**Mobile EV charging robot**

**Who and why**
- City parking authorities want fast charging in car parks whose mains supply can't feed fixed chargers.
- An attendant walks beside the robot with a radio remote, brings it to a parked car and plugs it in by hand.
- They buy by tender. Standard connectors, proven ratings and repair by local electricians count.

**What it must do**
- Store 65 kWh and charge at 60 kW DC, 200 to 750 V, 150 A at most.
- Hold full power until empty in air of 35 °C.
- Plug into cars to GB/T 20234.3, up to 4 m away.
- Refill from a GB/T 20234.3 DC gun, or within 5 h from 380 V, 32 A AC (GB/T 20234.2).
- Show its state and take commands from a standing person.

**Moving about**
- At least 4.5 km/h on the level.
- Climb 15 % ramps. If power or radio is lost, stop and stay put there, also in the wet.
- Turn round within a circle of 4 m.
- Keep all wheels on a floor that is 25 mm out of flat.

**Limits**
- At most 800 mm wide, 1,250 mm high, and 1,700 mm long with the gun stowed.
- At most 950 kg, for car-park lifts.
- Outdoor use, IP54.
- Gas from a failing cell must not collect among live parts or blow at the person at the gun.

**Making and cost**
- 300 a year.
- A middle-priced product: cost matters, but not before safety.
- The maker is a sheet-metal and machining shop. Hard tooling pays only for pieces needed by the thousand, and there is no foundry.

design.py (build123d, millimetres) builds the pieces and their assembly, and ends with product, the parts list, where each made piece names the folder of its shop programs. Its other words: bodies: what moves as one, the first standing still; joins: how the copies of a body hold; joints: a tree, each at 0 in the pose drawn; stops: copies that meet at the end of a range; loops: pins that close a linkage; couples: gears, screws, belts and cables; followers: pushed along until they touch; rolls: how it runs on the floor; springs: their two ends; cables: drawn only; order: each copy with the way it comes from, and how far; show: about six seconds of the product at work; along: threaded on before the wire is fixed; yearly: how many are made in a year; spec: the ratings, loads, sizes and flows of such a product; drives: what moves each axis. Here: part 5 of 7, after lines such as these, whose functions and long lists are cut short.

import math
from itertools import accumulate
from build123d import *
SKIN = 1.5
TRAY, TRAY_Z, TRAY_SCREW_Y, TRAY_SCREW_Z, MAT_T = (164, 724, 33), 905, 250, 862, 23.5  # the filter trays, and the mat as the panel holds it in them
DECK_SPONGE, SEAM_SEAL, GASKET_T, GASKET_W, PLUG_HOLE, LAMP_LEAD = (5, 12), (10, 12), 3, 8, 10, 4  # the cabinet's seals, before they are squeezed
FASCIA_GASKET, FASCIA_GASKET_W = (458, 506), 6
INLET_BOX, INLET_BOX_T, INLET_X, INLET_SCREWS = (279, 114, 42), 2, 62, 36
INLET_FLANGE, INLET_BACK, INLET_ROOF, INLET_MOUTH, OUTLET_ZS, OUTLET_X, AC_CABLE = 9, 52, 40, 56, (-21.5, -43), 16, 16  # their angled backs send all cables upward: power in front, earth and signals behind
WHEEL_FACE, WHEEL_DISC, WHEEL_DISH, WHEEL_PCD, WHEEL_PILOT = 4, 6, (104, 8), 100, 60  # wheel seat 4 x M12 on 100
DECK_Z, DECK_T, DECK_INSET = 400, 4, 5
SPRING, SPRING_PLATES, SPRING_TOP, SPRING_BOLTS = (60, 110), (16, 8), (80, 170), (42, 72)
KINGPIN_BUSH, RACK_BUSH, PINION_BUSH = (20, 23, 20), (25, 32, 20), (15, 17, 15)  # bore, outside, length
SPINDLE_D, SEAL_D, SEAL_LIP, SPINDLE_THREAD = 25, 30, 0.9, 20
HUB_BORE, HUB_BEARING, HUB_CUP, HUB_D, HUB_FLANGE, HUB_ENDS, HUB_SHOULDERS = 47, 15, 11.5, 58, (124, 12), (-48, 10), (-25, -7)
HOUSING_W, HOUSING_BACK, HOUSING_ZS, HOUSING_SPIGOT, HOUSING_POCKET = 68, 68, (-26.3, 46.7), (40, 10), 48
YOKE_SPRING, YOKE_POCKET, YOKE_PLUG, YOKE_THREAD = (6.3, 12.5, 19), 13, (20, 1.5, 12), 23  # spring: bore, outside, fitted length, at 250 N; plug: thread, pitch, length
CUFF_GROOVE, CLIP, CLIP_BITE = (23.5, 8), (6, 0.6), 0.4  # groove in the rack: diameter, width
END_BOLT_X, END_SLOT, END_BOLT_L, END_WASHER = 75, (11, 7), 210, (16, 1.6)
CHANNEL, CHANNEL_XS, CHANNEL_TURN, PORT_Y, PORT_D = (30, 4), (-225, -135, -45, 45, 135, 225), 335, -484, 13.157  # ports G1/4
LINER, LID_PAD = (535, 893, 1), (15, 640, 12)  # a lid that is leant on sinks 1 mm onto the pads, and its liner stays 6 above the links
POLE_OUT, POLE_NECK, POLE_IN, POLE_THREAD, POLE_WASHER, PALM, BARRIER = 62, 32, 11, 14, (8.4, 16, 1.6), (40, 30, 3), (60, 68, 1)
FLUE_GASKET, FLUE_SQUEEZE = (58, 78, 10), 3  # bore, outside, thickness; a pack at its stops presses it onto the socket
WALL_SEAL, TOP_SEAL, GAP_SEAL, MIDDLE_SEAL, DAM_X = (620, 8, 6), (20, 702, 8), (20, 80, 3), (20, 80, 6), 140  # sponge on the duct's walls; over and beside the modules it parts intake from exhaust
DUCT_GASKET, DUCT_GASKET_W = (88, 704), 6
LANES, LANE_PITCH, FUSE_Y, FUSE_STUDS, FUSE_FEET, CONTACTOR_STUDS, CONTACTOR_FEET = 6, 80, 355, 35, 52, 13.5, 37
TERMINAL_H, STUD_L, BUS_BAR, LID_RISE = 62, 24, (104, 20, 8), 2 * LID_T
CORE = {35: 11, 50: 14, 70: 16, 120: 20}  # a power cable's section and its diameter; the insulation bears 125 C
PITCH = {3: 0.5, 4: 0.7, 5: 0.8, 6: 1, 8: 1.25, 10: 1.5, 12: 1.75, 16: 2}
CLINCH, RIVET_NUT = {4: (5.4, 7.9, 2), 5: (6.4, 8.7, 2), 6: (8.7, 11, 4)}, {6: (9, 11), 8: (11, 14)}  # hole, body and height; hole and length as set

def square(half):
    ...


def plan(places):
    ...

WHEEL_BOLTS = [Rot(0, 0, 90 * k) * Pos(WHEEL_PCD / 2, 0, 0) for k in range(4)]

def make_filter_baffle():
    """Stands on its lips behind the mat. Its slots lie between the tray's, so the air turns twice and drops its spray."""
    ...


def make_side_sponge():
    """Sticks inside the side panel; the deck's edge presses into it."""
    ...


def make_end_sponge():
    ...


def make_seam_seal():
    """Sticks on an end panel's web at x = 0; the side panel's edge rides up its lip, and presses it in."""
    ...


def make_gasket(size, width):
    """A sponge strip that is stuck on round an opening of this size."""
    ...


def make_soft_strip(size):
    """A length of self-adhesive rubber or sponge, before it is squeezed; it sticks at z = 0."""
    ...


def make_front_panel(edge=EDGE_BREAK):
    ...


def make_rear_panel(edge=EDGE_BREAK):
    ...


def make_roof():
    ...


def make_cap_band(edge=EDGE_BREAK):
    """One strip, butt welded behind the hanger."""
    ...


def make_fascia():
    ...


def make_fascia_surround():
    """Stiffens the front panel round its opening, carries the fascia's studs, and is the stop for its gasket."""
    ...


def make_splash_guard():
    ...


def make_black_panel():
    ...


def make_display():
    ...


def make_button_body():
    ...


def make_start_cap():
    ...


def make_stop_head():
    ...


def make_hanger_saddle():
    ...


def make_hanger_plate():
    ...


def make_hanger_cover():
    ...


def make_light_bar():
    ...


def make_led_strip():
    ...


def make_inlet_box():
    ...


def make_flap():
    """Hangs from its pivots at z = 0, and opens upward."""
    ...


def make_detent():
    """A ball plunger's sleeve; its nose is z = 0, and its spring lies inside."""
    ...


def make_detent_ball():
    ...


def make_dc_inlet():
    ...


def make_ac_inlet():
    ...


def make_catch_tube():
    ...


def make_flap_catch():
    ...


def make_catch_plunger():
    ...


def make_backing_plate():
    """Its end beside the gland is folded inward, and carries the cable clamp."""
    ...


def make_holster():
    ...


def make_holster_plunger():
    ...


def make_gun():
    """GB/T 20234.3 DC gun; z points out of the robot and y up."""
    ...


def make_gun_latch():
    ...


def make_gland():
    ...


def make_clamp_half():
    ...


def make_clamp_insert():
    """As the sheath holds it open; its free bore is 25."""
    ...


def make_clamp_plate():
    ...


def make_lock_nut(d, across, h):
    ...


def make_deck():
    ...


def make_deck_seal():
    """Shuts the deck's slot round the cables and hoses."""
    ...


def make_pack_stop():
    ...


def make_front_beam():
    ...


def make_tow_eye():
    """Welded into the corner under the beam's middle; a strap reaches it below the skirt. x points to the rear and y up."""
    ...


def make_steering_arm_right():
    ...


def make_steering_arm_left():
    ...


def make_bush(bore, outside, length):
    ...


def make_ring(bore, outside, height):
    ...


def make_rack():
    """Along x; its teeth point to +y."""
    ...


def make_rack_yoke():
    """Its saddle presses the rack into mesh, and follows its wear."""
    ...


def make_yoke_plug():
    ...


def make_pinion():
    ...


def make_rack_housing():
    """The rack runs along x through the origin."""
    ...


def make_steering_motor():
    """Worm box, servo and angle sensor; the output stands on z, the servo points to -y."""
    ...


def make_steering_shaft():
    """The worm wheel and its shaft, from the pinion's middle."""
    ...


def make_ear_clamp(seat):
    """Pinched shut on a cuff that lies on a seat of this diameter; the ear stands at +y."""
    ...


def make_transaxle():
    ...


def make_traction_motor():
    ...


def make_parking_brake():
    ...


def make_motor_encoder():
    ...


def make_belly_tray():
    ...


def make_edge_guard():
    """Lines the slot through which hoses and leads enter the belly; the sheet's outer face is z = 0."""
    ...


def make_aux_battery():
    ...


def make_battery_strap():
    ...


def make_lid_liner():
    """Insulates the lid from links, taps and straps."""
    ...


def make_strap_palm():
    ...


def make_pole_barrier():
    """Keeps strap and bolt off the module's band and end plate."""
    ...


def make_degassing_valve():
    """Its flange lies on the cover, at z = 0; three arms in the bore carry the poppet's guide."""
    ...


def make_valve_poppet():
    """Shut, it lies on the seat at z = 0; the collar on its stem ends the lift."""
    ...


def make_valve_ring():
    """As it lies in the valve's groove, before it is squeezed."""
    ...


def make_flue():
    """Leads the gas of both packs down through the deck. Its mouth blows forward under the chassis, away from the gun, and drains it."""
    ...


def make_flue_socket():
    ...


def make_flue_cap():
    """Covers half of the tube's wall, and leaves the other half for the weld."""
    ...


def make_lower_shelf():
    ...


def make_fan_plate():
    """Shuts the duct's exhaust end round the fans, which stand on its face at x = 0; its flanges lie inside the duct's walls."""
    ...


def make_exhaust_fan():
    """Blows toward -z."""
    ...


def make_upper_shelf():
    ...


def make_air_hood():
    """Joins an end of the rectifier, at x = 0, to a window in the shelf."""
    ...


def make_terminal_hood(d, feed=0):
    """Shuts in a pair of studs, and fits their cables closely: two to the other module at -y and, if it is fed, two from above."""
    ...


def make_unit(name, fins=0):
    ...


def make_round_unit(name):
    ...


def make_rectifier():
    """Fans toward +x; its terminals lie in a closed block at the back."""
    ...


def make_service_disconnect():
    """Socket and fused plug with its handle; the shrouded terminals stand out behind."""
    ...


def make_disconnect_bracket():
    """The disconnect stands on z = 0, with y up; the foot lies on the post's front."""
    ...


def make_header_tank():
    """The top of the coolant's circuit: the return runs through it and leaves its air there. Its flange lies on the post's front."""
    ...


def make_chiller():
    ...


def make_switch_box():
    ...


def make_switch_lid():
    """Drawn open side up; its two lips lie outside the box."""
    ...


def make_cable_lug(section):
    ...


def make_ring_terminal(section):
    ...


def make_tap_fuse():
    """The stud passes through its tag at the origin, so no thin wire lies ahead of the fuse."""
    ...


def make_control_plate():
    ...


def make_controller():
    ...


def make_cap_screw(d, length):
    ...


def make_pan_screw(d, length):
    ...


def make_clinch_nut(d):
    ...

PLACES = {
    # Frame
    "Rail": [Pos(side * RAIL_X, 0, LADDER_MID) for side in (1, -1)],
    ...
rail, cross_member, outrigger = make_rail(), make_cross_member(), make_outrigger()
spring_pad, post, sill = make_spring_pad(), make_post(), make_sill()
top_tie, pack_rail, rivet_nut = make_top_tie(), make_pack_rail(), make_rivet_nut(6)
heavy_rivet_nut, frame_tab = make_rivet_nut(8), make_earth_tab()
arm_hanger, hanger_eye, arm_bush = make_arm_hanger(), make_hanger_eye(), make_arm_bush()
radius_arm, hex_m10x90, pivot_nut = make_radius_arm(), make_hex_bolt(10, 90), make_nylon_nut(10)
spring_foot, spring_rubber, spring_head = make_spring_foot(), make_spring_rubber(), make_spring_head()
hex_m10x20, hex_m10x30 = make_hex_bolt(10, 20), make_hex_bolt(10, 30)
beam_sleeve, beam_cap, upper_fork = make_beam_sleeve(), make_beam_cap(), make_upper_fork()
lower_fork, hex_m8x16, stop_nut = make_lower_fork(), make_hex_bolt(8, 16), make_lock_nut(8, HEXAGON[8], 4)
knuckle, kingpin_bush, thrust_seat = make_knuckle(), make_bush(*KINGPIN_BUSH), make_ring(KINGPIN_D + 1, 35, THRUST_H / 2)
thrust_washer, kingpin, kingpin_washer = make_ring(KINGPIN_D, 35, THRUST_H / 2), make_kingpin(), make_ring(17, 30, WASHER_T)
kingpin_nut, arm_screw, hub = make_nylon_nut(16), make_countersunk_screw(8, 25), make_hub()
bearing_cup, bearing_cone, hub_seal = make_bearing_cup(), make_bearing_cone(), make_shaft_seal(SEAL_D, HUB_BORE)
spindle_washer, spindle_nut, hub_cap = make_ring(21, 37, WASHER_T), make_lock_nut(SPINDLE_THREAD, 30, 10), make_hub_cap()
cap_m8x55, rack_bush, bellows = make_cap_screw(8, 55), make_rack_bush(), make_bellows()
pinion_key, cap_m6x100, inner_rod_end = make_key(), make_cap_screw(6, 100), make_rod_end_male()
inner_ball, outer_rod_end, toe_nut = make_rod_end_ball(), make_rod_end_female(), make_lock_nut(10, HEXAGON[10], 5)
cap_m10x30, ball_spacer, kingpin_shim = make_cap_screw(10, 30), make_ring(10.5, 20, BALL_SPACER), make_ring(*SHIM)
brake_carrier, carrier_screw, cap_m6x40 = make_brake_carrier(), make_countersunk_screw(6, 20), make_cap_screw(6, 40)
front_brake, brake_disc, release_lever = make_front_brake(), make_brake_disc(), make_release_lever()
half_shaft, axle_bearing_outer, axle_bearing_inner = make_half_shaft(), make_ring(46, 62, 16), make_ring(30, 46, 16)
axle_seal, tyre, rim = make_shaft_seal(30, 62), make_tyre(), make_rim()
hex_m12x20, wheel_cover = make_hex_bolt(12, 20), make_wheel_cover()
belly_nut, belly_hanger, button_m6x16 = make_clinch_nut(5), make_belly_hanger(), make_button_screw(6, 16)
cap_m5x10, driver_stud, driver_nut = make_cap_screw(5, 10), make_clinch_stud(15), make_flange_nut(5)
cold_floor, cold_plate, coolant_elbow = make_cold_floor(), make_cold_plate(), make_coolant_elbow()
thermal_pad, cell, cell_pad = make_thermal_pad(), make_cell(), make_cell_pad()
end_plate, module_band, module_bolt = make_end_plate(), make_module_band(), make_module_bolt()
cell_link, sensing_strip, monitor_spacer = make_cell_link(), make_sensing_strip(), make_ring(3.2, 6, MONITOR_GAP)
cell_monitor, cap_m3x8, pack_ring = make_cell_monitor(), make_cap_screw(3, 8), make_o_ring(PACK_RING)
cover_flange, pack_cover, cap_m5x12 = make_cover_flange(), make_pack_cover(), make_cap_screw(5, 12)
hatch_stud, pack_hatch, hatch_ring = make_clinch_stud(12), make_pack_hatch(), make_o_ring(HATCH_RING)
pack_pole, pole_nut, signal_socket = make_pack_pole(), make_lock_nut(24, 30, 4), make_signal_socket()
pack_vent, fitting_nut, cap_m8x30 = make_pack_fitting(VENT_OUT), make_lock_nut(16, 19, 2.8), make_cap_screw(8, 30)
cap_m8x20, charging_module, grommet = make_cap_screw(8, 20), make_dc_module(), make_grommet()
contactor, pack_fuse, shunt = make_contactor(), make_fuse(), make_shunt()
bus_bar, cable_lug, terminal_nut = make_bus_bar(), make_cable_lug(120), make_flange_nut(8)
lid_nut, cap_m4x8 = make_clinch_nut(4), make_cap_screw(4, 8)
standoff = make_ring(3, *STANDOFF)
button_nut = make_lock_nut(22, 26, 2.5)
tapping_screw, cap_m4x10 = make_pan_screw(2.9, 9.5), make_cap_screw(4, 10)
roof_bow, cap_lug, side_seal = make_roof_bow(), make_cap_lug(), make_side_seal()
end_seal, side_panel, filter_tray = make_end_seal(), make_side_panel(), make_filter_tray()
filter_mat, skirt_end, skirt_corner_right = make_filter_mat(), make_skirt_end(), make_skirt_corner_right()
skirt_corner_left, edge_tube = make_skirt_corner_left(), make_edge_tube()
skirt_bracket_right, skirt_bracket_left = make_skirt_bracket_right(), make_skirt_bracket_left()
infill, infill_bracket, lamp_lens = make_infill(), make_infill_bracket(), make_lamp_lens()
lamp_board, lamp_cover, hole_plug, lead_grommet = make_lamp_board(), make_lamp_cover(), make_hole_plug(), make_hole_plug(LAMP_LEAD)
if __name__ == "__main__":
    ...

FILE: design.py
    detent_nut, detent, detent_ball = make_clinch_nut(6), make_detent(), make_detent_ball()
    side_sponge, end_sponge, seam_seal = make_side_sponge(), make_end_sponge(), make_seam_seal()
    filter_baffle, tray_gasket = make_filter_baffle(), make_gasket([size - SKIN - GASKET_W for size in TRAY[:2]], GASKET_W)
    pack_stop, strap_palm, pole_washer, pole_barrier = make_pack_stop(), make_strap_palm(), make_ring(*POLE_WASHER), make_pole_barrier()
    inlet_lug, output_lug, tap_fuse, heavy_earth_lug = make_cable_lug(50), make_cable_lug(35), make_tap_fuse(), make_ring_terminal(16)
    air_hood = make_air_hood()
    lid_liner = make_lid_liner()
    lid_pad = make_soft_strip(LID_PAD)
    housing_clip = make_ear_clamp(HOUSING_SPIGOT[0])
    rack_clip = make_ear_clamp(CUFF_GROOVE[0])
    clamp_half, cap_m6x80 = make_clamp_half(), make_cap_screw(6, 80)
    branch_lug = make_cable_lug(70)
    exhaust_fan = make_exhaust_fan()
    fan_screw = make_pan_screw(4.8, 13)
    gap_seal = make_soft_strip(GAP_SEAL)
    wall_seal = make_soft_strip(WALL_SEAL)
    duct_gasket = make_gasket(DUCT_GASKET, DUCT_GASKET_W)
    degassing_valve, valve_poppet, valve_ring = make_degassing_valve(), make_valve_poppet(), make_valve_ring()
    flue_gasket, flue_socket, flue_cap = make_ring(*FLUE_GASKET), make_flue_socket(), make_flue_cap()
    assembly = Compound(children=[
        *[place * rail for place in PLACES["Rail"]],  # Rail
        *[place * cross_member for place in PLACES["Cross member"]],  # Cross member
        *[place * outrigger for place in PLACES["Outrigger"]],  # Outrigger
        PLACES["Deck"][0] * make_deck(),  # Deck-1
        PLACES["Deck seal"][0] * make_deck_seal(),  # Deck seal-1
        *[place * spring_pad for place in PLACES["Spring pad"]],  # Spring pad
        *[place * post for place in PLACES["Post"]],  # Post
        *[place * sill for place in PLACES["Sill"]],  # Sill
        *[place * top_tie for place in PLACES["Top tie"]],  # Top tie
        *[place * pack_rail for place in PLACES["Pack rail"]],  # Pack rail
        *[place * pack_stop for place in PLACES["Pack stop"]],  # Pack stop
        *[place * rivet_nut for place in PLACES["Rivet nut"]],  # Rivet nut
        *[place * heavy_rivet_nut for place in PLACES["Heavy rivet nut"]],  # Heavy rivet nut
        *[place * frame_tab for place in PLACES["Frame tab"]],  # Frame tab
        *[place * arm_hanger for place in PLACES["Arm hanger"]],  # Arm hanger
        *[place * hanger_eye for place in PLACES["Hanger eye"]],  # Hanger eye
        *[place * arm_bush for place in PLACES["Arm bush"]],  # Arm bush
        *[place * radius_arm for place in PLACES["Radius arm"]],  # Radius arm
        *[place * hex_m10x90 for place in PLACES["Pivot bolt"]],  # Pivot bolt
        *[place * pivot_nut for place in PLACES["Pivot nut"]],  # Pivot nut
        *[place * spring_foot for place in PLACES["Spring foot"]],  # Spring foot
        *[place * spring_rubber for place in PLACES["Spring rubber"]],  # Spring rubber
        *[place * spring_head for place in PLACES["Spring head"]],  # Spring head
        *[place * hex_m10x20 for place in PLACES["Spring bolt"]],  # Spring bolt
        *[place * hex_m10x30 for place in PLACES["Axle bolt"]],  # Axle bolt
        PLACES["Front beam"][0] * make_front_beam(),  # Front beam-1
        *[place * beam_sleeve for place in PLACES["Beam sleeve"]],  # Beam sleeve
        *[place * beam_cap for place in PLACES["Beam cap"]],  # Beam cap
        *[place * upper_fork for place in PLACES["Upper fork"]],  # Upper fork
        *[place * lower_fork for place in PLACES["Lower fork"]],  # Lower fork
        PLACES["Tow eye"][0] * make_tow_eye(),  # Tow eye-1
        *[place * hex_m8x16 for place in PLACES["Stop screw"]],  # Stop screw
        *[place * stop_nut for place in PLACES["Stop nut"]],  # Stop nut
        *[place * knuckle for place in PLACES["Knuckle"]],  # Knuckle
        *[place * kingpin_bush for place in PLACES["Kingpin bush"]],  # Kingpin bush
        *[place * thrust_seat for place in PLACES["Thrust seat"]],  # Thrust seat
        *[place * thrust_washer for place in PLACES["Thrust washer"]],  # Thrust washer
        *[place * kingpin_shim for place in PLACES["Kingpin shim"]],  # Kingpin shim
        *[place * kingpin for place in PLACES["Kingpin"]],  # Kingpin
        *[place * kingpin_washer for place in PLACES["Kingpin washer"]],  # Kingpin washer
        *[place * kingpin_nut for place in PLACES["Kingpin nut"]],  # Kingpin nut
        PLACES["Steering arm right"][0] * make_steering_arm_right(),  # Steering arm right-1
        PLACES["Steering arm left"][0] * make_steering_arm_left(),  # Steering arm left-1
        *[place * arm_screw for place in PLACES["Arm screw"]],  # Arm screw
        *[place * brake_carrier for place in PLACES["Brake carrier"]],  # Brake carrier
        *[place * carrier_screw for place in PLACES["Carrier screw"]],  # Carrier screw
        *[place * front_brake for place in PLACES["Front brake"]],  # Front brake
        *[place * brake_disc for place in PLACES["Brake disc"]],  # Brake disc
        *[place * release_lever for place in PLACES["Release lever"]],  # Release lever
        *[place * cap_m6x40 for place in PLACES["Brake screw"]],  # Brake screw
        *[place * hub for place in PLACES["Hub"]],  # Hub
        *[place * bearing_cup for place in PLACES["Bearing cup"]],  # Bearing cup
        *[place * bearing_cone for place in PLACES["Bearing cone"]],  # Bearing cone
        *[place * hub_seal for place in PLACES["Hub seal"]],  # Hub seal
        *[place * spindle_washer for place in PLACES["Spindle washer"]],  # Spindle washer
        *[place * spindle_nut for place in PLACES["Spindle nut"]],  # Spindle nut
        *[place * hub_cap for place in PLACES["Hub cap"]],  # Hub cap
        PLACES["Rack housing"][0] * make_rack_housing(),  # Rack housing-1
        *[place * cap_m8x55 for place in PLACES["Housing bolt"]],  # Housing bolt
        *[place * rack_bush for place in PLACES["Rack bush"]],  # Rack bush
        PLACES["Pinion bush"][0] * make_bush(*PINION_BUSH),  # Pinion bush-1
        PLACES["Rack"][0] * make_rack(),  # Rack-1
        PLACES["Rack yoke"][0] * make_rack_yoke(),  # Rack yoke-1
        PLACES["Yoke spring"][0] * make_ring(*YOKE_SPRING),  # Yoke spring-1
        PLACES["Yoke plug"][0] * make_yoke_plug(),  # Yoke plug-1
        *[place * bellows for place in PLACES["Bellows"]],  # Bellows
        *[place * housing_clip for place in PLACES["Housing clip"]],  # Housing clip
        *[place * rack_clip for place in PLACES["Rack clip"]],  # Rack clip
        PLACES["Pinion"][0] * make_pinion(),  # Pinion-1
        *[place * pinion_key for place in PLACES["Pinion key"]],  # Pinion key
        PLACES["Steering motor"][0] * make_steering_motor(),  # Steering motor-1
        PLACES["Steering shaft"][0] * make_steering_shaft(),  # Steering shaft-1
        *[place * cap_m6x100 for place in PLACES["Gearbox screw"]],  # Gearbox screw
        *[place * ball_spacer for place in PLACES["Ball spacer"]],  # Ball spacer
        *[place * inner_rod_end for place in PLACES["Inner rod end"]],  # Inner rod end
        *[place * inner_ball for place in PLACES["Inner ball"]],  # Inner ball
        *[place * outer_rod_end for place in PLACES["Outer rod end"]],  # Outer rod end
        *[place * inner_ball for place in PLACES["Outer ball"]],  # Outer ball
        *[place * toe_nut for place in PLACES["Toe nut"]],  # Toe nut
        *[place * cap_m10x30 for place in PLACES["Ball bolt"]],  # Ball bolt
        PLACES["Transaxle"][0] * make_transaxle(),  # Transaxle-1
        *[place * half_shaft for place in PLACES["Half shaft"]],  # Half shaft
        *[place * axle_bearing_outer for place in PLACES["Axle bearing outer"]],  # Axle bearing outer
        *[place * axle_bearing_inner for place in PLACES["Axle bearing inner"]],  # Axle bearing inner
        *[place * axle_seal for place in PLACES["Axle seal"]],  # Axle seal
        PLACES["Traction motor"][0] * make_traction_motor(),  # Traction motor-1
        PLACES["Parking brake"][0] * make_parking_brake(),  # Parking brake-1
        *[place * release_lever for place in PLACES["Parking lever"]],  # Parking lever
        PLACES["Motor encoder"][0] * make_motor_encoder(),  # Motor encoder-1
        *[place * tyre for place in PLACES["Tyre"]],  # Tyre
        *[place * rim for place in PLACES["Rim"]],  # Rim
        *[place * hex_m12x20 for place in PLACES["Wheel bolt"]],  # Wheel bolt
        *[place * wheel_cover for place in PLACES["Wheel cover"]],  # Wheel cover
        PLACES["Belly tray"][0] * make_belly_tray(),  # Belly tray-1
        *[place * belly_nut for place in PLACES["Belly nut"]],  # Belly nut
        *[place * belly_hanger for place in PLACES["Belly hanger"]],  # Belly hanger
        PLACES["Edge guard"][0] * make_edge_guard(),  # Edge guard-1
        *[place * button_m6x16 for place in PLACES["Belly screw"]],  # Belly screw
        PLACES["Chiller"][0] * make_chiller(),  # Chiller-1
        PLACES["Auxiliary battery"][0] * make_aux_battery(),  # Auxiliary battery-1
        PLACES["Battery strap"][0] * make_battery_strap(),  # Battery strap-1
        *[place * cap_m5x10 for place in PLACES["Belly unit screw"]],  # Belly unit screw
        PLACES["Traction driver"][0] * make_unit("Traction driver", 8),  # Traction driver-1
        PLACES["Steering driver"][0] * make_unit("Steering driver", 6),  # Steering driver-1
        PLACES["Brake chopper"][0] * make_unit("Brake chopper", 5),  # Brake chopper-1
        *[place * driver_stud for place in PLACES["Driver stud"]],  # Driver stud
        *[place * driver_nut for place in PLACES["Driver nut"]],  # Driver nut
        *[place * cold_floor for place in PLACES["Cold floor"]],  # Cold floor
        *[place * cold_plate for place in PLACES["Cold plate"]],  # Cold plate
        *[place * coolant_elbow for place in PLACES["Coolant elbow"]],  # Coolant elbow
        *[place * thermal_pad for place in PLACES["Thermal pad"]],  # Thermal pad
        *[place * cell for place in PLACES["Cell"]],  # Cell
        *[place * cell_pad for place in PLACES["Cell pad"]],  # Cell pad
        *[place * end_plate for place in PLACES["End plate"]],  # End plate
        *[place * module_band for place in PLACES["Module band"]],  # Module band
        *[place * module_bolt for place in PLACES["Module bolt"]],  # Module bolt
        *[place * cell_link for place in PLACES["Cell link"]],  # Cell link
        *[place * cell_link for place in PLACES["Row link"]],  # Row link
        *[place * sensing_strip for place in PLACES["Sensing strip"]],  # Sensing strip
        *[place * pole_barrier for place in PLACES["Pole barrier"]],  # Pole barrier
        *[place * lid_pad for place in PLACES["Lid pad"]],  # Lid pad
        *[place * monitor_spacer for place in PLACES["Monitor spacer"]],  # Monitor spacer
        *[place * cell_monitor for place in PLACES["Cell monitor"]],  # Cell monitor
        *[place * cap_m3x8 for place in PLACES["Monitor screw"]],  # Monitor screw
        *[place * pack_ring for place in PLACES["Pack ring"]],  # Pack ring
        *[place * cover_flange for place in PLACES["Cover flange"]],  # Cover flange
        *[place * pack_cover for place in PLACES["Pack cover"]],  # Pack cover
        *[place * lid_liner for place in PLACES["Lid liner"]],  # Lid liner
        *[place * cap_m5x12 for place in PLACES["Cover screw"]],  # Cover screw
        *[place * hatch_stud for place in PLACES["Hatch stud"]],  # Hatch stud
        *[place * pack_hatch for place in PLACES["Pack hatch"]],  # Pack hatch
        *[place * hatch_ring for place in PLACES["Hatch ring"]],  # Hatch ring
        *[place * driver_nut for place in PLACES["Hatch nut"]],  # Hatch nut
        *[place * pack_pole for place in PLACES["Pack pole"]],  # Pack pole
        *[place * pack_pole for place in PLACES["Minus pole"]],  # Minus pole
        *[place * pole_nut for place in PLACES["Pole nut"]],  # Pole nut
        *[place * strap_palm for place in PLACES["Strap palm"]],  # Strap palm
        *[place * pole_washer for place in PLACES["Pole washer"]],  # Pole washer
        *[place * hex_m8x16 for place in PLACES["Pole bolt"]],  # Pole bolt
        *[place * signal_socket for place in PLACES["Signal socket"]],  # Signal socket
        *[place * pack_vent for place in PLACES["Pack vent"]],  # Pack vent
        *[place * fitting_nut for place in PLACES["Fitting nut"]],  # Fitting nut
        *[place * cap_m8x30 for place in PLACES["Pack bolt"]],  # Pack bolt
        PLACES["Lower shelf"][0] * make_lower_shelf(),  # Lower shelf-1
        *[place * belly_nut for place in PLACES["Module nut"]],  # Module nut
        PLACES["Fan plate"][0] * make_fan_plate(),  # Fan plate-1
        *[place * exhaust_fan for place in PLACES["Exhaust fan"]],  # Exhaust fan
        *[place * fan_screw for place in PLACES["Fan screw"]],  # Fan screw
        *[place * lid_nut for place in PLACES["Fan plate nut"]],  # Fan plate nut
        *[place * cap_m4x8 for place in PLACES["Fan plate screw"]],  # Fan plate screw
        *[place * cap_m8x20 for place in PLACES["Shelf bolt"]],  # Shelf bolt
        *[place * charging_module for place in PLACES["Charging module"]],  # Charging module
        *[place * cap_m5x10 for place in PLACES["Module screw"]],  # Module screw
        *[place * gap_seal for place in PLACES["Gap seal"]],  # Gap seal
        PLACES["Middle seal"][0] * make_soft_strip(MIDDLE_SEAL),  # Middle seal-1
        PLACES["Front output hood"][0] * make_terminal_hood(CORE[35]),  # Front output hood-1
        PLACES["Front input hood"][0] * make_terminal_hood(CORE[70]),  # Front input hood-1
        PLACES["Rear output hood"][0] * make_terminal_hood(CORE[35], CORE[35]),  # Rear output hood-1
        PLACES["Rear input hood"][0] * make_terminal_hood(CORE[70], CORE[120]),  # Rear input hood-1
        PLACES["Upper shelf"][0] * make_upper_shelf(),  # Upper shelf-1
        *[place * belly_nut for place in PLACES["Shelf nut"]],  # Shelf nut
        *[place * wall_seal for place in PLACES["Wall seal"]],  # Wall seal
        PLACES["Top seal"][0] * make_soft_strip(TOP_SEAL),  # Top seal-1
        *[place * button_m6x16 for place in PLACES["Shelf screw"]],  # Shelf screw
        PLACES["Rectifier"][0] * make_rectifier(),  # Rectifier-1
        PLACES["Traction converter"][0] * make_unit("Traction converter", 8),  # Traction converter-1
        PLACES["Control converter"][0] * make_unit("Control converter", 6),  # Control converter-1
        PLACES["Fire module"][0] * make_round_unit("Fire module"),  # Fire module-1
        PLACES["Smoke detector"][0] * make_round_unit("Smoke detector"),  # Smoke detector-1
        PLACES["Insulation monitor"][0] * make_unit("Insulation monitor"),  # Insulation monitor-1
        PLACES["Precharge unit"][0] * make_unit("Precharge unit", 3),  # Precharge unit-1
        PLACES["Branch fuse box"][0] * make_unit("Branch fuse box"),  # Branch fuse box-1
        PLACES["Gun supply"][0] * make_unit("Gun supply", 4),  # Gun supply-1
        PLACES["Refill link unit"][0] * make_unit("Refill link unit"),  # Refill link unit-1
        PLACES["Remote receiver"][0] * make_unit("Remote receiver"),  # Remote receiver-1
        *[place * cap_m5x10 for place in PLACES["Unit screw"]],  # Unit screw
        *[place * air_hood for place in PLACES["Air hood"]],  # Air hood
        *[place * cap_m5x10 for place in PLACES["Hood screw"]],  # Hood screw
        PLACES["Switch box"][0] * make_switch_box(),  # Switch box-1
        *[place * grommet for place in PLACES["Grommet"]],  # Grommet
        *[place * contactor for place in PLACES["Contactor"]],  # Contactor
        *[place * pack_fuse for place in PLACES["Pack fuse"]],  # Pack fuse
        *[place * pack_fuse for place in PLACES["Line fuse"]],  # Line fuse
        *[place * shunt for place in PLACES["Shunt"]],  # Shunt
        *[place * cap_m5x12 for place in PLACES["Switchgear screw"]],  # Switchgear screw
        *[place * bus_bar for place in PLACES["Bus bar"]],  # Bus bar
        *[place * cable_lug for place in PLACES["Cable lug"]],  # Cable lug
        *[place * branch_lug for place in PLACES["Branch lug"]],  # Branch lug
        *[place * inlet_lug for place in PLACES["Inlet lug"]],  # Inlet lug
        *[place * output_lug for place in PLACES["Output lug"]],  # Output lug

        *[place * tap_fuse for place in PLACES["Tap fuse"]],  # Tap fuse
        *[place * terminal_nut for place in PLACES["Terminal nut"]],  # Terminal nut
        PLACES["Switch lid"][0] * make_switch_lid(),  # Switch lid-1
        *[place * lid_nut for place in PLACES["Lid nut"]],  # Lid nut
        *[place * cap_m4x8 for place in PLACES["Lid screw"]],  # Lid screw
        PLACES["Earth lug"][0] * make_ring_terminal(6),  # Earth lug-1
        *[place * heavy_earth_lug for place in PLACES["Heavy earth lug"]],  # Heavy earth lug
        *[place * button_m6x16 for place in PLACES["Earth screw"]],  # Earth screw
        PLACES["Control plate"][0] * make_control_plate(),  # Control plate-1
        *[place * belly_nut for place in PLACES["Control nut"]],  # Control nut
        *[place * button_m6x16 for place in PLACES["Plate screw"]],  # Plate screw
        *[place * standoff for place in PLACES["Standoff"]],  # Standoff
        PLACES["Controller"][0] * make_controller(),  # Controller-1
        *[place * cap_m3x8 for place in PLACES["Controller screw"]],  # Controller screw
        PLACES["Charge link unit"][0] * make_unit("Charge link unit"),  # Charge link unit-1
        PLACES["Router"][0] * make_unit("Router"),  # Router-1
        PLACES["Safety relay"][0] * make_unit("Safety relay"),  # Safety relay-1
        PLACES["Service disconnect"][0] * make_service_disconnect(),  # Service disconnect-1
        *[place * cap_m5x10 for place in PLACES["Control screw"]],  # Control screw
        PLACES["Disconnect bracket"][0] * make_disconnect_bracket(),  # Disconnect bracket-1
        *[place * belly_nut for place in PLACES["Disconnect nut"]],  # Disconnect nut
        *[place * cap_m5x12 for place in PLACES["Disconnect screw"]],  # Disconnect screw
        PLACES["Header tank"][0] * make_header_tank(),  # Header tank-1
        *[place * button_m6x16 for place in PLACES["Bay screw"]],  # Bay screw
        PLACES["Front panel"][0] * make_front_panel(),  # Front panel-1
        PLACES["Fascia surround"][0] * make_fascia_surround(),  # Fascia surround-1
        *[place * hatch_stud for place in PLACES["Fascia stud"]],  # Fascia stud
        PLACES["Fascia gasket"][0] * make_gasket(FASCIA_GASKET, FASCIA_GASKET_W),  # Fascia gasket-1
        PLACES["Fascia"][0] * make_fascia(),  # Fascia-1
        *[place * driver_nut for place in PLACES["Fascia nut"]],  # Fascia nut
        PLACES["Splash guard"][0] * make_splash_guard(),  # Splash guard-1
        PLACES["Black panel"][0] * make_black_panel(),  # Black panel-1
        PLACES["Display"][0] * make_display(),  # Display-1
        PLACES["Start button"][0] * make_button_body(),  # Start button-1
        PLACES["Start cap"][0] * make_start_cap(),  # Start cap-1
        PLACES["Stop button"][0] * make_button_body(),  # Stop button-1
        PLACES["Stop head"][0] * make_stop_head(),  # Stop head-1
        *[place * button_nut for place in PLACES["Button nut"]],  # Button nut
        PLACES["Rear panel"][0] * make_rear_panel(),  # Rear panel-1
        PLACES["Hanger saddle"][0] * make_hanger_saddle(),  # Hanger saddle-1
        PLACES["Hanger plate"][0] * make_hanger_plate(),  # Hanger plate-1
        PLACES["Hanger cover"][0] * make_hanger_cover(),  # Hanger cover-1
        *[place * tapping_screw for place in PLACES["Hanger screw"]],  # Hanger screw
        *[place * hole_plug for place in PLACES["Hole plug"]],  # Hole plug
        *[place * lead_grommet for place in PLACES["Bar grommet"]],  # Bar grommet
        PLACES["LED strip"][0] * make_led_strip(),  # LED strip-1
        PLACES["Light bar"][0] * make_light_bar(),  # Light bar-1
        PLACES["Inlet box"][0] * make_inlet_box(),  # Inlet box-1
        PLACES["DC inlet"][0] * make_dc_inlet(),  # DC inlet-1
        PLACES["AC inlet"][0] * make_ac_inlet(),  # AC inlet-1
        *[place * cap_m5x10 for place in PLACES["Inlet screw"]],  # Inlet screw
        PLACES["Catch tube"][0] * make_catch_tube(),  # Catch tube-1
        PLACES["Flap catch"][0] * make_flap_catch(),  # Flap catch-1
        PLACES["Catch plunger"][0] * make_catch_plunger(),  # Catch plunger-1
        PLACES["Flap"][0] * make_flap(),  # Flap-1
        *[place * lid_nut for place in PLACES["Pin nut"]],  # Pin nut
        *[place * cap_m4x10 for place in PLACES["Flap pin"]],  # Flap pin
        *[place * detent_nut for place in PLACES["Detent nut"]],  # Detent nut
        *[place * detent for place in PLACES["Detent"]],  # Detent
        *[place * detent_ball for place in PLACES["Detent ball"]],  # Detent ball
        PLACES["Backing plate"][0] * make_backing_plate(),  # Backing plate-1
        PLACES["Holster"][0] * make_holster(),  # Holster-1
        PLACES["Holster plunger"][0] * make_holster_plunger(),  # Holster plunger-1
        *[place * driver_stud for place in PLACES["Holster stud"]],  # Holster stud
        *[place * driver_nut for place in PLACES["Holster nut"]],  # Holster nut
        PLACES["Gland"][0] * make_gland(),  # Gland-1
        PLACES["Gland nut"][0] * make_lock_nut(40, 46, 5),  # Gland nut-1
        *[place * detent_nut for place in PLACES["Clamp nut"]],  # Clamp nut
        *[place * clamp_half for place in PLACES["Clamp half"]],  # Clamp half
        PLACES["Clamp insert"][0] * make_clamp_insert(),  # Clamp insert-1
        PLACES["Clamp plate"][0] * make_clamp_plate(),  # Clamp plate-1
        *[place * cap_m6x80 for place in PLACES["Clamp screw"]],  # Clamp screw
        PLACES["Gun"][0] * make_gun(),  # Gun-1
        PLACES["Gun latch"][0] * make_gun_latch(),  # Gun latch-1
        *[place * button_m6x16 for place in PLACES["End screw"]],  # End screw
        PLACES["Roof"][0] * make_roof(),  # Roof-1
        *[place * roof_bow for place in PLACES["Roof bow"]],  # Roof bow
        PLACES["Cap band"][0] * make_cap_band(),  # Cap band-1
        *[place * cap_lug for place in PLACES["Cap lug"]],  # Cap lug
        *[place * button_m6x16 for place in PLACES["Cap screw"]],  # Cap screw
        *[place * side_seal for place in PLACES["Side seal"]],  # Side seal
        *[place * end_seal for place in PLACES["End seal"]],  # End seal
        *[place * side_panel for place in PLACES["Side panel"]],  # Side panel
        *[place * frame_tab for place in PLACES["Skin tab"]],  # Skin tab
        *[place * side_sponge for place in PLACES["Side sponge"]],  # Side sponge
        *[place * end_sponge for place in PLACES["End sponge"]],  # End sponge
        *[place * seam_seal for place in PLACES["Seam seal"]],  # Seam seal
        *[place * filter_tray for place in PLACES["Filter tray"]],  # Filter tray
        *[place * duct_gasket for place in PLACES["Duct gasket"]],  # Duct gasket
        *[place * button_m6x16 for place in PLACES["Tray screw"]],  # Tray screw
        *[place * filter_baffle for place in PLACES["Filter baffle"]],  # Filter baffle
        *[place * filter_mat for place in PLACES["Filter mat"]],  # Filter mat
        *[place * tray_gasket for place in PLACES["Tray gasket"]],  # Tray gasket
        *[place * button_m6x16 for place in PLACES["Side screw"]],  # Side screw
        *[place * skirt_end for place in PLACES["Skirt end"]],  # Skirt end
        *[place * skirt_corner_right for place in PLACES["Skirt corner right"]],  # Skirt corner right
        *[place * skirt_corner_left for place in PLACES["Skirt corner left"]],  # Skirt corner left
        *[place * edge_tube for place in PLACES["Edge tube"]],  # Edge tube
        *[place * skirt_bracket_right for place in PLACES["Skirt bracket right"]],  # Skirt bracket right
        *[place * skirt_bracket_left for place in PLACES["Skirt bracket left"]],  # Skirt bracket left
        *[place * infill for place in PLACES["Infill"]],  # Infill
        *[place * infill_bracket for place in PLACES["Infill bracket"]],  # Infill bracket
        *[place * button_m6x16 for place in PLACES["Skirt screw"]],  # Skirt screw
        *[place * lamp_lens for place in PLACES["Lamp lens"]],  # Lamp lens
        *[place * lamp_board for place in PLACES["Lamp board"]],  # Lamp board
        *[place * tapping_screw for place in PLACES["Lamp screw"]],  # Lamp screw
        *[place * lamp_cover for place in PLACES["Lamp cover"]],  # Lamp cover
        *[place * lead_grommet for place in PLACES["Lamp grommet"]],  # Lamp grommet
        *[place * hatch_stud for place in PLACES["Valve stud"]],  # Valve stud
        *[place * degassing_valve for place in PLACES["Degassing valve"]],  # Degassing valve
        *[place * valve_poppet for place in PLACES["Valve poppet"]],  # Valve poppet
        *[place * valve_ring for place in PLACES["Valve ring"]],  # Valve ring
        *[place * driver_nut for place in PLACES["Valve nut"]],  # Valve nut
        *[place * flue_gasket for place in PLACES["Flue gasket"]],  # Flue gasket
        PLACES["Flue"][0] * make_flue(),  # Flue-1
        *[place * flue_socket for place in PLACES["Flue socket"]],  # Flue socket
        *[place * flue_cap for place in PLACES["Flue cap"]],  # Flue cap
    ])


# ---- What each piece is ----
def made(material, finish, folder=None):
    return {"folder": folder, "material": material, "finish": finish}


def bought(name, material, finish, grams, *threads):
    return {"bought": name, "material": material, "finish": finish, "grams": grams} | ({"threads": list(threads)} if threads else {})


def threaded(d, pitch, start, end, male=True):
    return {"male": male, "d": d, "pitch": pitch, "from": list(start), "to": list(end)}


def tapped(d, pitch, start, end):
    return threaded(d, pitch, start, end, False)


def nut(name, d, pitch, height, grams):
    return bought(name, "steel", "zinc steel", grams, tapped(d, pitch, (0, 0, 0), (0, 0, height)))


def rivet_nut(d, grams):
    length = RIVET_NUT[d][1]
    return bought(f"blind rivet nut M{d}, flush head, knurled, steel", "steel", "zinc steel", grams, tapped(d, PITCH[d], (0, 0, d + 0.5 - length), (0, 0, -length)))


def pole_connector(kind, finish):
    return bought(f"battery pole connector 500 A 1000 V for 120 mm2, {kind}, with angled plug, IP67", "PA6 V0", finish, 290,
                  threaded(24, 1.5, (0, 0, 0), (0, 0, -POLE_IN)), tapped(8, PITCH[8], (0, 0, -POLE_IN), (0, 0, POLE_THREAD - POLE_IN)))


def studs(reach):
    return [threaded(8, 1.25, (0, y, TERMINAL_H + STUD_L), (0, y, TERMINAL_H)) for y in (-reach, reach)]


LIGHT, DARK, CYAN = made("steel DC01", "#c6c7c9 paint"), made("steel DC01", "#525356 paint"), "#19e6e0 plastic"
FRAME, AXLE = made("mild steel S235", "#2c2d2f paint"), made("structural steel S355", "#2c2d2f paint")
ZINCED, BOARD = made("galvanised steel DX51D", "zinc steel"), made("FR4", "green plastic")
STAINLESS = {"material": "stainless steel 304", "finish": "stainless steel"}  # A2, for screws in the weather
EARTH_TAB = bought("weld-on blade terminal 6.3 x 0.8", "steel", "steel", 1)
LEAD_GROMMET = bought("membrane grommet for a 10 mm hole in a 1.5 mm panel, shut until a 4 mm lead pierces it, IP67", "rubber EPDM", "black rubber", 0.6)
PUSH_LATCH = "magnetic push latch 10 x 40, drill-in, 14 mm travel"
BALL_PLUNGER = "ball plunger M6 x 14, slot, stainless, 7 to 14 N"
FLANGE_NUT = nut("serrated flange nut M5, class 8, zinc plated, DIN 6923", 5, 0.8, 5, 2)
RUBBER_SPRING = "bonded rubber spring 110 x 60 x 80, 8 kN, 15 mm of travel"
THRUST_BEARING, TAPER_BEARING = "stainless thrust ball bearing S51104, greased", "taper roller bearing 32005, 25 x 47 x 15"
MALE_END, FEMALE_END = "rod end SA10T/K, male M10, 14 kN", "rod end SI10T/K, female M10, 14 kN"
WORM_SERVO = "servo motor 48 V 400 W with worm gearbox 50:1 and absolute encoder"
TRANSAXLE = "transaxle 48 V 1.5 kW brushless motor, gearbox 40:1, differential, 6206 bearings, 6 N m spring brake with latching hand release and its switch, encoder"
FRONT_BRAKE = "flat spring-applied brake 80 N m, 200 x 30, 48 V 35 W, with latching hand release and its switch, IP65"
WHEEL = "solid rubber wheel 376 x 76 on a steel rim, 4 x 100, 450 kg"
START, STOP = "push button 22 mm, green, 1 NO, IP65", "red latching stop button 22 mm, 2 NC, IP65"
GUN = "DC charging gun GB/T 20234.3, 750 V 150 A, with sprung latch and 5 m of cable"
CHARGING_MODULE = "isolated DC/DC charging module 30 kW, 180 to 250 V in, 200 to 750 V 75 A out, with input fuse, fans and IP4X terminal hoods"
TERMINAL_HOOD = bought(CHARGING_MODULE, "PA6 V0", "orange plastic", 34)
INLET_THREADS = [tapped(5, PITCH[5], (x, y, -INLET_BOX_T), (x, y, -INLET_BOX_T - INLET_FLANGE)) for x, y in square(INLET_SCREWS)]
CABLE_CLAMP = "two-part cable clamp DIN 3015-1, group 6, with 25 mm rubber insert and cover plate"
HOLSTER = "dummy socket for a GB/T 20234.3 gun, with flange gasket and a sealed plunger switch, 2 NO"
DEGASSING_VALVE = "emergency degassing valve, bore 44, four-hole flange, snaps fully open at 2 kPa, IP67"

PIECES = {
    # Frame
    "Rail": FRAME,
    "Cross member": FRAME,
    "Outrigger": FRAME,
    "Deck": FRAME,
    "Deck seal": made("rubber EPDM", "black rubber"),
    "Spring pad": FRAME,
    "Post": FRAME,
    "Sill": FRAME,
    "Top tie": FRAME,
    "Pack rail": FRAME,
    "Pack stop": FRAME,
    "Rivet nut": rivet_nut(6, 3),
    "Heavy rivet nut": rivet_nut(8, 6),
    "Frame tab": EARTH_TAB,
    # Suspension
    "Arm hanger": FRAME,
    "Hanger eye": FRAME,
    "Arm bush": bought("voided silent bloc 10 x 40 x 56, inner sleeve 68 long, 600 N/mm for 5 mm up and down, 6 kN", "steel", "zinc steel", 210),
    "Radius arm": AXLE,
    "Pivot bolt": {"bought": "ISO4017 M10x90"},
    "Pivot nut": {"bought": "ISO7040 M10"},
    "Spring foot": bought(RUBBER_SPRING, "steel", "zinc steel", 800, *[tapped(10, 1.5, (0, y, 0), (0, y, SPRING_PLATES[0] - 1)) for y in (-SPRING_BOLTS[0], SPRING_BOLTS[0])]),
    "Spring rubber": bought(RUBBER_SPRING, "rubber NR", "black rubber", 340),
    "Spring head": bought(RUBBER_SPRING, "steel", "zinc steel", 620),
    "Spring bolt": {"bought": "ISO4017 M10x20"},
    "Axle bolt": {"bought": "ISO4017 M10x30"},
    # Front axle
    "Front beam": AXLE,
    "Beam sleeve": FRAME,
    "Beam cap": AXLE,
    "Upper fork": AXLE,
    "Lower fork": AXLE,
    "Tow eye": AXLE,
    "Stop screw": {"bought": "ISO4017 M8x16"},
    "Stop nut": {"bought": "ISO4035 M8"},
    "Knuckle": made("alloy steel 42CrMo4", "blackened steel"),
    "Kingpin bush": bought("wrapped composite bush 20 x 23 x 20", "steel with bronze and PTFE", "bronze", 15),
    "Thrust seat": bought(THRUST_BEARING, "stainless steel 420", "stainless steel", 22),
    "Thrust washer": bought(THRUST_BEARING, "stainless steel 420", "stainless steel", 17),
    "Kingpin shim": bought("shim ring 20 x 28 x 2, steel, DIN 988", "steel", "steel", 4.7),
    "Kingpin": made("alloy steel 42CrMo4", "blackened steel"),
    "Kingpin washer": {"bought": "ISO7089 M16"},
    "Kingpin nut": {"bought": "ISO7040 M16"},
    "Steering arm right": made("structural steel S355", "zinc steel"),
    "Steering arm left": made("structural steel S355", "zinc steel"),
    "Arm screw": {"bought": "ISO10642 M8x25"},
    "Brake carrier": made("structural steel S355", "zinc steel"),
    "Carrier screw": {"bought": "ISO10642 M6x20"},
    "Front brake": bought(FRONT_BRAKE, "steel", "zinc steel", 4400),
    "Brake disc": bought(FRONT_BRAKE, "aluminium with friction linings", "grey paint", 380),
    "Release lever": bought(FRONT_BRAKE, "steel", "zinc steel", 50),
    "Brake screw": {"bought": "ISO4762 M6x40"},
    "Hub": made("steel C45", "blackened steel"),
    "Bearing cup": bought(TAPER_BEARING, "bearing steel 100Cr6", "ground steel", 36),
    "Bearing cone": bought(TAPER_BEARING, "bearing steel 100Cr6", "ground steel", 74),
    "Hub seal": bought("rotary shaft seal 30 x 47 x 7, type AS, nbr", "rubber NBR", "black rubber", 12),
    "Spindle washer": {"bought": "ISO7089 M20"},
    "Spindle nut": nut("all-metal self-locking thin nut M20x1.5", SPINDLE_THREAD, 1.5, 10, 36),
    "Hub cap": bought("grease cap 47 mm, drive-in", "steel", "zinc steel", 38),
    # Steering
    "Rack housing": made("aluminium 6061-T6", "aluminium"),
    "Housing bolt": {"bought": "ISO4762 M8x55"},
    "Rack bush": made("phosphor bronze", "bronze"),
    "Pinion bush": bought("wrapped composite bush 15 x 17 x 15", "steel with bronze and PTFE", "bronze", 6),
    "Rack": made("steel C45", "blackened steel"),
    "Rack yoke": made("phosphor bronze", "bronze"),
    "Yoke spring": bought("die spring ISO 10243, 12.5 x 25 free, 42 N/mm", "spring steel", "red paint", 9),
    "Yoke plug": bought("hex socket screw plug M20x1.5 x 12, with locking and sealing patch", "steel", "zinc steel", 25, threaded(*YOKE_PLUG[:2], (0, 0, -YOKE_PLUG[2]), (0, 0, 0))),
    "Bellows": bought("steering rack bellows 40 to 23.5 mm, six folds, 35 to 125 long", "rubber CR", "black rubber", 30),
    "Housing clip": bought("stepless ear clamp 42.3 to 45.5, 6 x 0.6", "stainless steel 304", "stainless steel", 4.5),
    "Rack clip": bought("stepless ear clamp 25.4 to 28.6, 6 x 0.6", "stainless steel 304", "stainless steel", 3),
    "Pinion": made("steel C45", "blackened steel"),
    "Pinion key": bought("parallel key DIN6885 A 6 x 6 x 20, steel C45", "steel C45", "steel", 5),
    "Steering motor": bought(WORM_SERVO, "aluminium", "black paint", 3100),
    "Steering shaft": bought(WORM_SERVO, "steel", "steel", 800),
    "Gearbox screw": {"bought": "ISO4762 M6x100"},
    "Ball spacer": {"bought": "ISO7089 M10"},
    "Inner rod end": bought(MALE_END, "steel", "zinc steel", 37, threaded(10, 1.5, (48, 0, 0), (19, 0, 0))),
    "Inner ball": bought(MALE_END, "bearing steel", "chrome", 17),
    "Outer rod end": bought(FEMALE_END, "steel", "zinc steel", 55, tapped(10, 1.5, (-43, 0, 0), (-21, 0, 0))),
    "Outer ball": bought(FEMALE_END, "bearing steel", "chrome", 17),
    "Toe nut": {"bought": "ISO4035 M10"},
    "Ball bolt": {"bought": "ISO4762 M10x30"},
    # Rear axle and wheels
    "Transaxle": bought(TRANSAXLE, "aluminium and steel", "grey paint", 15500),
    "Half shaft": bought(TRANSAXLE, "steel", "steel", 2900, *[tapped(12, 1.75, (x, y, WHEEL_FACE), (x, y, WHEEL_FACE - HUB_FLANGE[1])) for x, y in plan(WHEEL_BOLTS)]),
    "Axle bearing outer": bought(TRANSAXLE, "bearing steel 100Cr6", "ground steel", 115),
    "Axle bearing inner": bought(TRANSAXLE, "bearing steel 100Cr6", "ground steel", 85),
    "Axle seal": bought(TRANSAXLE, "rubber NBR", "black rubber", 22),
    "Traction motor": bought(TRANSAXLE, "aluminium, steel and copper", "aluminium", 6200),
    "Parking brake": bought(TRANSAXLE, "steel", "zinc steel", 2900),
    "Parking lever": bought(TRANSAXLE, "steel", "zinc steel", 50),
    "Motor encoder": bought(TRANSAXLE, "aluminium", "black plastic", 120),
    "Tyre": bought(WHEEL, "rubber NR", "#3c3c3e rubber", 4900),
    "Rim": bought(WHEEL, "steel", "#3a3b3d paint", 3700),
    "Wheel bolt": {"bought": "ISO4017 M12x20"},
    "Wheel cover": made("aluminium 5052-H32", "#707174 paint"),
    # Belly
    "Belly tray": made("steel DC01", FRAME["finish"]),
    "Belly nut": {"bought": "CLINCH M5"},
    "Belly hanger": made("steel DC01", FRAME["finish"]),
    "Edge guard": bought("edge guard strip for 2 mm sheet, 460 long", "rubber EPDM", "black rubber", 12),
    "Belly screw": {"bought": "ISO7380 M6x16"},
    "Chiller": bought("battery chiller 48 V 450 W, 1.2 kW of cooling, with pump and fan, filled", "aluminium and steel", "aluminium", 17000),
    "Auxiliary battery": bought("LFP battery 24 V 7 Ah with protection and thermistor", "ABS", "black plastic", 1900),
    "Battery strap": ZINCED,
    "Belly unit screw": {"bought": "ISO4762 M5x10"},
    "Traction driver": bought("brushless motor driver 48 V 80 A with brake output, encoder input, two-channel safe torque off and CAN, IP65", "aluminium", "aluminium", 1300),
    "Steering driver": bought("servo driver 48 V 25 A with 2 A brake output, two-channel safe torque off and CAN, IP65", "aluminium", "aluminium", 420),
    "Brake chopper": bought("braking chopper 56 V with 1.2 ohm resistor, 2.6 kW for 20 s, thermal switch, IP65", "aluminium", "aluminium", 1100),
    "Driver stud": bought("flush clinch stud M5 x 15 for 4 mm plate", "steel", "zinc steel", 2.3, threaded(5, 0.8, (0, 0, 15), (0, 0, DECK_T + 1))),
    "Driver nut": FLANGE_NUT,
    # Battery packs
    "Cold floor": made("aluminium 5052-H32", "aluminium"),
    "Cold plate": made("aluminium 6061-T6", "aluminium"),
    "Coolant elbow": bought("hose elbow G1/4 crimped on 10 mm hose, swivelling, with seal", "brass", "nickel", 42, threaded(PORT_D, 1.337, (0, 0, 0), (0, 0, -7))),
    "Thermal pad": made("silicone", "#8fa3b8 rubber"),
    "Cell": bought("prismatic LFP cell 3.2 V 314 Ah", "aluminium", "#2f6fc0 plastic", 5600),
    "Cell pad": made("foam", "white plastic"),
    "End plate": made("aluminium 6063-T6", "aluminium"),
    "Module band": bought("battery module band clamp 30 x 0.8, half hard, a hoop welded to length, sleeved", "stainless spring steel 301", "stainless steel", 385) | {"flexible": True},
    "Module bolt": bought("socket cap screw M6 x 210, class 10.9, with captive washer and sealing patch", "steel", "zinc steel", 50, threaded(6, 1, (0, 0, -END_BOLT_L), (0, 0, 24 - END_BOLT_L))),
    "Cell link": made("aluminium 1050-H14", "aluminium"),
    "Row link": made("aluminium 1050-H14", "aluminium", "cell_link"),
    "Sensing strip": made("PC V0", "black plastic"),
    "Pole barrier": made("PC V0", "black plastic"),
    "Lid pad": bought("self-adhesive solid EPDM strip 15 x 12, 70 Shore A, flame retardant, 640 long", "rubber EPDM", "black rubber", 140),
    "Monitor spacer": bought("spacer sleeve 3.2 x 6 x 3, nylon", "PA6", "white plastic", 0.1),
    "Cell monitor": BOARD,
    "Monitor screw": {"bought": "ISO4762 M3x8"},
    "Pack ring": bought("O-ring 925 x 3, EPDM", "rubber EPDM", "black rubber", 24),
    "Cover flange": made("aluminium 5052-H32", "#b9bcc0 paint"),
    "Pack cover": made("aluminium 5052-H32", "#b9bcc0 paint"),
    "Lid liner": made("PC V0", "black plastic"),
    "Cover screw": {"bought": "ISO4762 M5x12"},
    "Hatch stud": {"bought": "STUD M5x12"},
    "Pack hatch": made("aluminium 6061-T6", "aluminium"),
    "Hatch ring": bought("O-ring 98 x 2, EPDM", "rubber EPDM", "black rubber", 1.2),
    "Hatch nut": FLANGE_NUT,
    "Pack pole": pole_connector("plus, key X", "orange plastic"),
    "Minus pole": pole_connector("minus, key Y", "black plastic"),
    "Pole nut": nut("hex lock nut M24x1.5, 30 across flats, 4 high", 24, 1.5, 4, 10),
    "Strap palm": bought("palm of a sleeved laminated strap 40 x 3, 450 A", "copper", "tin", 30),
    "Pole washer": {"bought": "ISO7089 M8"},
    "Pole bolt": {"bought": "ISO4017 M8x16"},
    "Signal socket": bought("circular connector M16, 8 pins, with keyed angled plug, IP67", "brass", "nickel", 55, threaded(16, 1.5, (0, 0, 0), (0, 0, -9))),
    "Pack vent": bought("pressure relief vent M16 with membrane, IP67", "PA6", "black plastic", 6, threaded(16, 1.5, (0, 0, 0), (0, 0, -9))),
    "Fitting nut": nut("hex lock nut M16x1.5, 19 across flats, 2.8 high", 16, 1.5, 2.8, 3),
    "Pack bolt": {"bought": "ISO4762 M8x30"},
    # Power electronics
    "Lower shelf": ZINCED,
    "Module nut": {"bought": "CLINCH M5"},
    "Fan plate": ZINCED,
    "Exhaust fan": bought("axial fan 80 x 38, 48 V 25 W, 3.2 m3/min free, 700 Pa shut, speed set by its own thermistor, with two sockets for a chain", "PBT-GF30 V0", "black plastic", 190),
    "Fan screw": {"bought": "TAPPING 4.8x13"},
    "Fan plate nut": {"bought": "CLINCH M4"},
    "Fan plate screw": {"bought": "ISO4762 M4x8"},
    "Shelf bolt": {"bought": "ISO4762 M8x20"},
    "Charging module": bought(CHARGING_MODULE, "galvanised steel", "zinc steel", 17000),
    "Module screw": {"bought": "ISO4762 M5x10"},
    "Gap seal": bought("self-adhesive EPDM sponge strip 20 x 3, closed cell, 80 long", "foam", "black rubber", 0.7),
    "Middle seal": bought("self-adhesive EPDM sponge strip 20 x 6, closed cell, 80 long", "foam", "black rubber", 1.4),
    "Front output hood": TERMINAL_HOOD,
    "Front input hood": TERMINAL_HOOD,
    "Rear output hood": TERMINAL_HOOD,
    "Rear input hood": TERMINAL_HOOD,
    "Upper shelf": ZINCED,
    "Shelf nut": {"bought": "CLINCH M5"},
    "Wall seal": bought("self-adhesive EPDM sponge strip 8 x 6, closed cell, 620 long", "foam", "black rubber", 4.5),
    "Top seal": bought("self-adhesive EPDM sponge strip 20 x 8, closed cell, 702 long", "foam", "black rubber", 17),
    "Shelf screw": {"bought": "ISO7380 M6x16"},
    "Rectifier": bought("rectifier module 20 kW, 380 V AC in, 180 to 250 V DC out, with fans and fuses", "galvanised steel", "zinc steel", 11500),
    "Traction converter": bought("isolated two-way DC/DC converter 211 V to 48 V 125 A, with enable input and CAN, outputs fused at 100, 30, 15 and 5 A", "aluminium", "aluminium", 3600),
    "Control converter": bought("isolated DC/DC converter 211 V to 27.6 V 15 A, with enable input and a 2 A output that charges a 24 V LFP battery, fused", "aluminium", "aluminium", 900),
    "Fire module": bought("aerosol fire module 100 g with thermal cord", "steel", "red paint", 750),
    "Smoke detector": bought("smoke detector 24 V with relay", "ABS V0", "white plastic", 90),
    "Insulation monitor": bought("insulation monitor 1000 V DC, two channels, 24 V supply, CAN", "PC V0", "grey plastic", 150),
    "Precharge unit": bought("precharge relay 24 V with 50 ohm 100 W resistor", "aluminium", "gold", 190),
    "Branch fuse box": bought("closed two-pole distribution box 500 V DC with fuses of 160, 40, 10, 6, 4 and 2 A", "PA6 V0", "black plastic", 780),
    "Gun supply": bought("isolated DC/DC converter 211 V to 12 V 10 A, switched by CAN, fused", "aluminium", "aluminium", 260),
    "Refill link unit": bought("vehicle charge communication unit GB/T 27930 and 18487.1, with a contact that opens while a plug is in, 24 V 3 W", "aluminium", "black paint", 190),
    "Remote receiver": bought("safety radio remote receiver 24 V 2 W with CAN and two relays that open at its stop key, off its hold-to-run key or without link", "PA6 V0", "yellow plastic", 120),
    "Unit screw": {"bought": "ISO4762 M5x10"},
    "Air hood": ZINCED,
    "Hood screw": {"bought": "ISO4762 M5x10"},
    "Switch box": ZINCED,
    "Grommet": bought("rubber grommet for a 28 mm hole, 28 x 21, 2 mm panel", "rubber EPDM", "black rubber", 3),
    "Contactor": bought("DC contactor 500 A 900 V, 24 V coil, with auxiliary contact", "PA6 V0", "black plastic", 450, *studs(CONTACTOR_STUDS)),
    "Pack fuse": bought("bolted DC fuse 400 A 1000 V on its base", "ceramic", "white plastic", 420, *studs(FUSE_STUDS)),
    "Line fuse": bought("bolted DC fuse 200 A 1000 V on its base", "ceramic", "white plastic", 420, *studs(FUSE_STUDS)),
    "Shunt": bought("metering shunt 500 A with voltage input and CAN, on its base", "copper", "black plastic", 330, *studs(FUSE_STUDS)),
    "Switchgear screw": {"bought": "ISO4762 M5x12"},
    "Bus bar": made("copper", "tin"),
    "Cable lug": bought("narrow-palm tube lug 120 mm2 M8, tinned", "copper", "tin", 55),
    "Branch lug": bought("tube lug 70 mm2 M8, tinned", "copper", "tin", 32),
    "Inlet lug": bought("tube lug 50 mm2 M8, tinned", "copper", "tin", 22),
    "Output lug": bought("tube lug 35 mm2 M8, tinned", "copper", "tin", 14),
    "Tap fuse": bought("stud-mounted fuse holder M8 with DC fuse 10 x 38, 6 A 1000 V, 30 kA", "PA6 V0", "black plastic", 20),
    "Terminal nut": nut("serrated flange nut M8, class 8, zinc plated, DIN 6923", 8, 1.25, 8, 7),
    "Switch lid": ZINCED,
    "Lid nut": {"bought": "CLINCH M4"},
    "Lid screw": {"bought": "ISO4762 M4x8"},
    "Earth lug": bought("ring terminal 6 mm2 M6, tinned", "copper", "tin", 2),
    "Heavy earth lug": bought("ring terminal 16 mm2 M6, tinned", "copper", "tin", 5),
    "Earth screw": {"bought": "ISO7380 M6x16"},
    # Controls
    "Control plate": ZINCED,
    "Control nut": {"bought": "CLINCH M5"},
    "Plate screw": {"bought": "ISO7380 M6x16"},
    "Standoff": {"bought": "STANDOFF M3x8"},
    "Controller": BOARD,
    "Controller screw": {"bought": "ISO4762 M3x8"},
    "Charge link unit": bought("charge communication unit GB/T 27930, 24 V 5 W", "aluminium", "black paint", 220),
    "Router": bought("4G router with antennas, 24 V 6 W", "aluminium", "#30507a paint", 200),
    "Safety relay": bought("safety relay 24 V 2 W, two channels with cross-fault detection, 3 NO force-guided contacts", "PA6 V0", "yellow plastic", 170),
    "Service disconnect": bought("manual service disconnect 1000 V with 400 A fuse and leading interlock contact", "PA6 V0", "orange plastic", 620),
    "Control screw": {"bought": "ISO4762 M5x10"},
    "Disconnect bracket": ZINCED,
    "Disconnect nut": {"bought": "CLINCH M5"},
    "Disconnect screw": {"bought": "ISO4762 M5x12"},
    "Header tank": bought("coolant header tank 0.45 l, translucent, with pressure cap, half filled", "PP", "white plastic", 380),
    "Bay screw": {"bought": "ISO7380 M6x16"},
    # Screen end
    "Front panel": LIGHT,
    "Fascia surround": LIGHT,
    "Fascia stud": {"bought": "STUD M5x12"},
    "Fascia gasket": bought("self-adhesive EPDM sponge strip 6 x 3, closed cell, 1,950 long", "foam", "black rubber", 5),
    "Fascia": made("PC-ABS V0", "#b4b5b8 plastic"),
    "Fascia nut": FLANGE_NUT,
    "Splash guard": made("foam", "#1c1c1e plastic"),
    "Black panel": made("acrylic", "#262729 plastic"),
    "Display": bought("7-inch touch display 24 V 8 W, IP65 front", "glass", "#08090b plastic", 620),
    "Start button": bought(START, "PA6", "black plastic", 38, threaded(22, 1, (0, 0, 0), (0, 0, -16))),
    "Start cap": bought(START, "PC", "#35c24a plastic", 6),
    "Stop button": bought(STOP, "PA6", "black plastic", 50, threaded(22, 1, (0, 0, 0), (0, 0, -16))),
    "Stop head": bought(STOP, "PC", "#d8202a plastic", 14),
    "Button nut": nut("hex lock nut M22x1, 26 across flats, 2.5 high", 22, 1, 2.5, 4),
    # Cable end
    "Rear panel": LIGHT,
    "Hanger saddle": LIGHT,
    "Hanger plate": LIGHT,
    "Hanger cover": made("ASA", "#c6c7c9 plastic"),
    "Hanger screw": {"bought": "TAPPING 2.9x9.5"},
    "Hole plug": bought("blind rubber grommet for a 10 mm hole, 1.5 mm panel", "rubber EPDM", "black rubber", 0.6),
    "Bar grommet": LEAD_GROMMET,
    "LED strip": bought("LED strip cyan 24 V 3 W, 230 mm, self-adhesive, IP65", "silicone", "white plastic", 8),
    "Light bar": made("acrylic", CYAN),
    "Inlet box": LIGHT,
    "DC inlet": bought("DC charging inlet GB/T 20234.3, 750 V 125 A, rear mounted, with 90 degree cable outlet, brass inserts, flange gasket and pin thermistors, IP55", "PA6 V0", "black plastic", 600, *INLET_THREADS),
    "AC inlet": bought("AC charging inlet GB/T 20234.2, 380 V 32 A, rear mounted, with 90 degree cable outlet, brass inserts, flange gasket and pin thermistors, IP55", "PA6 V0", "black plastic", 330, *INLET_THREADS),
    "Inlet screw": {"bought": "ISO4762 M5x10"} | STAINLESS,
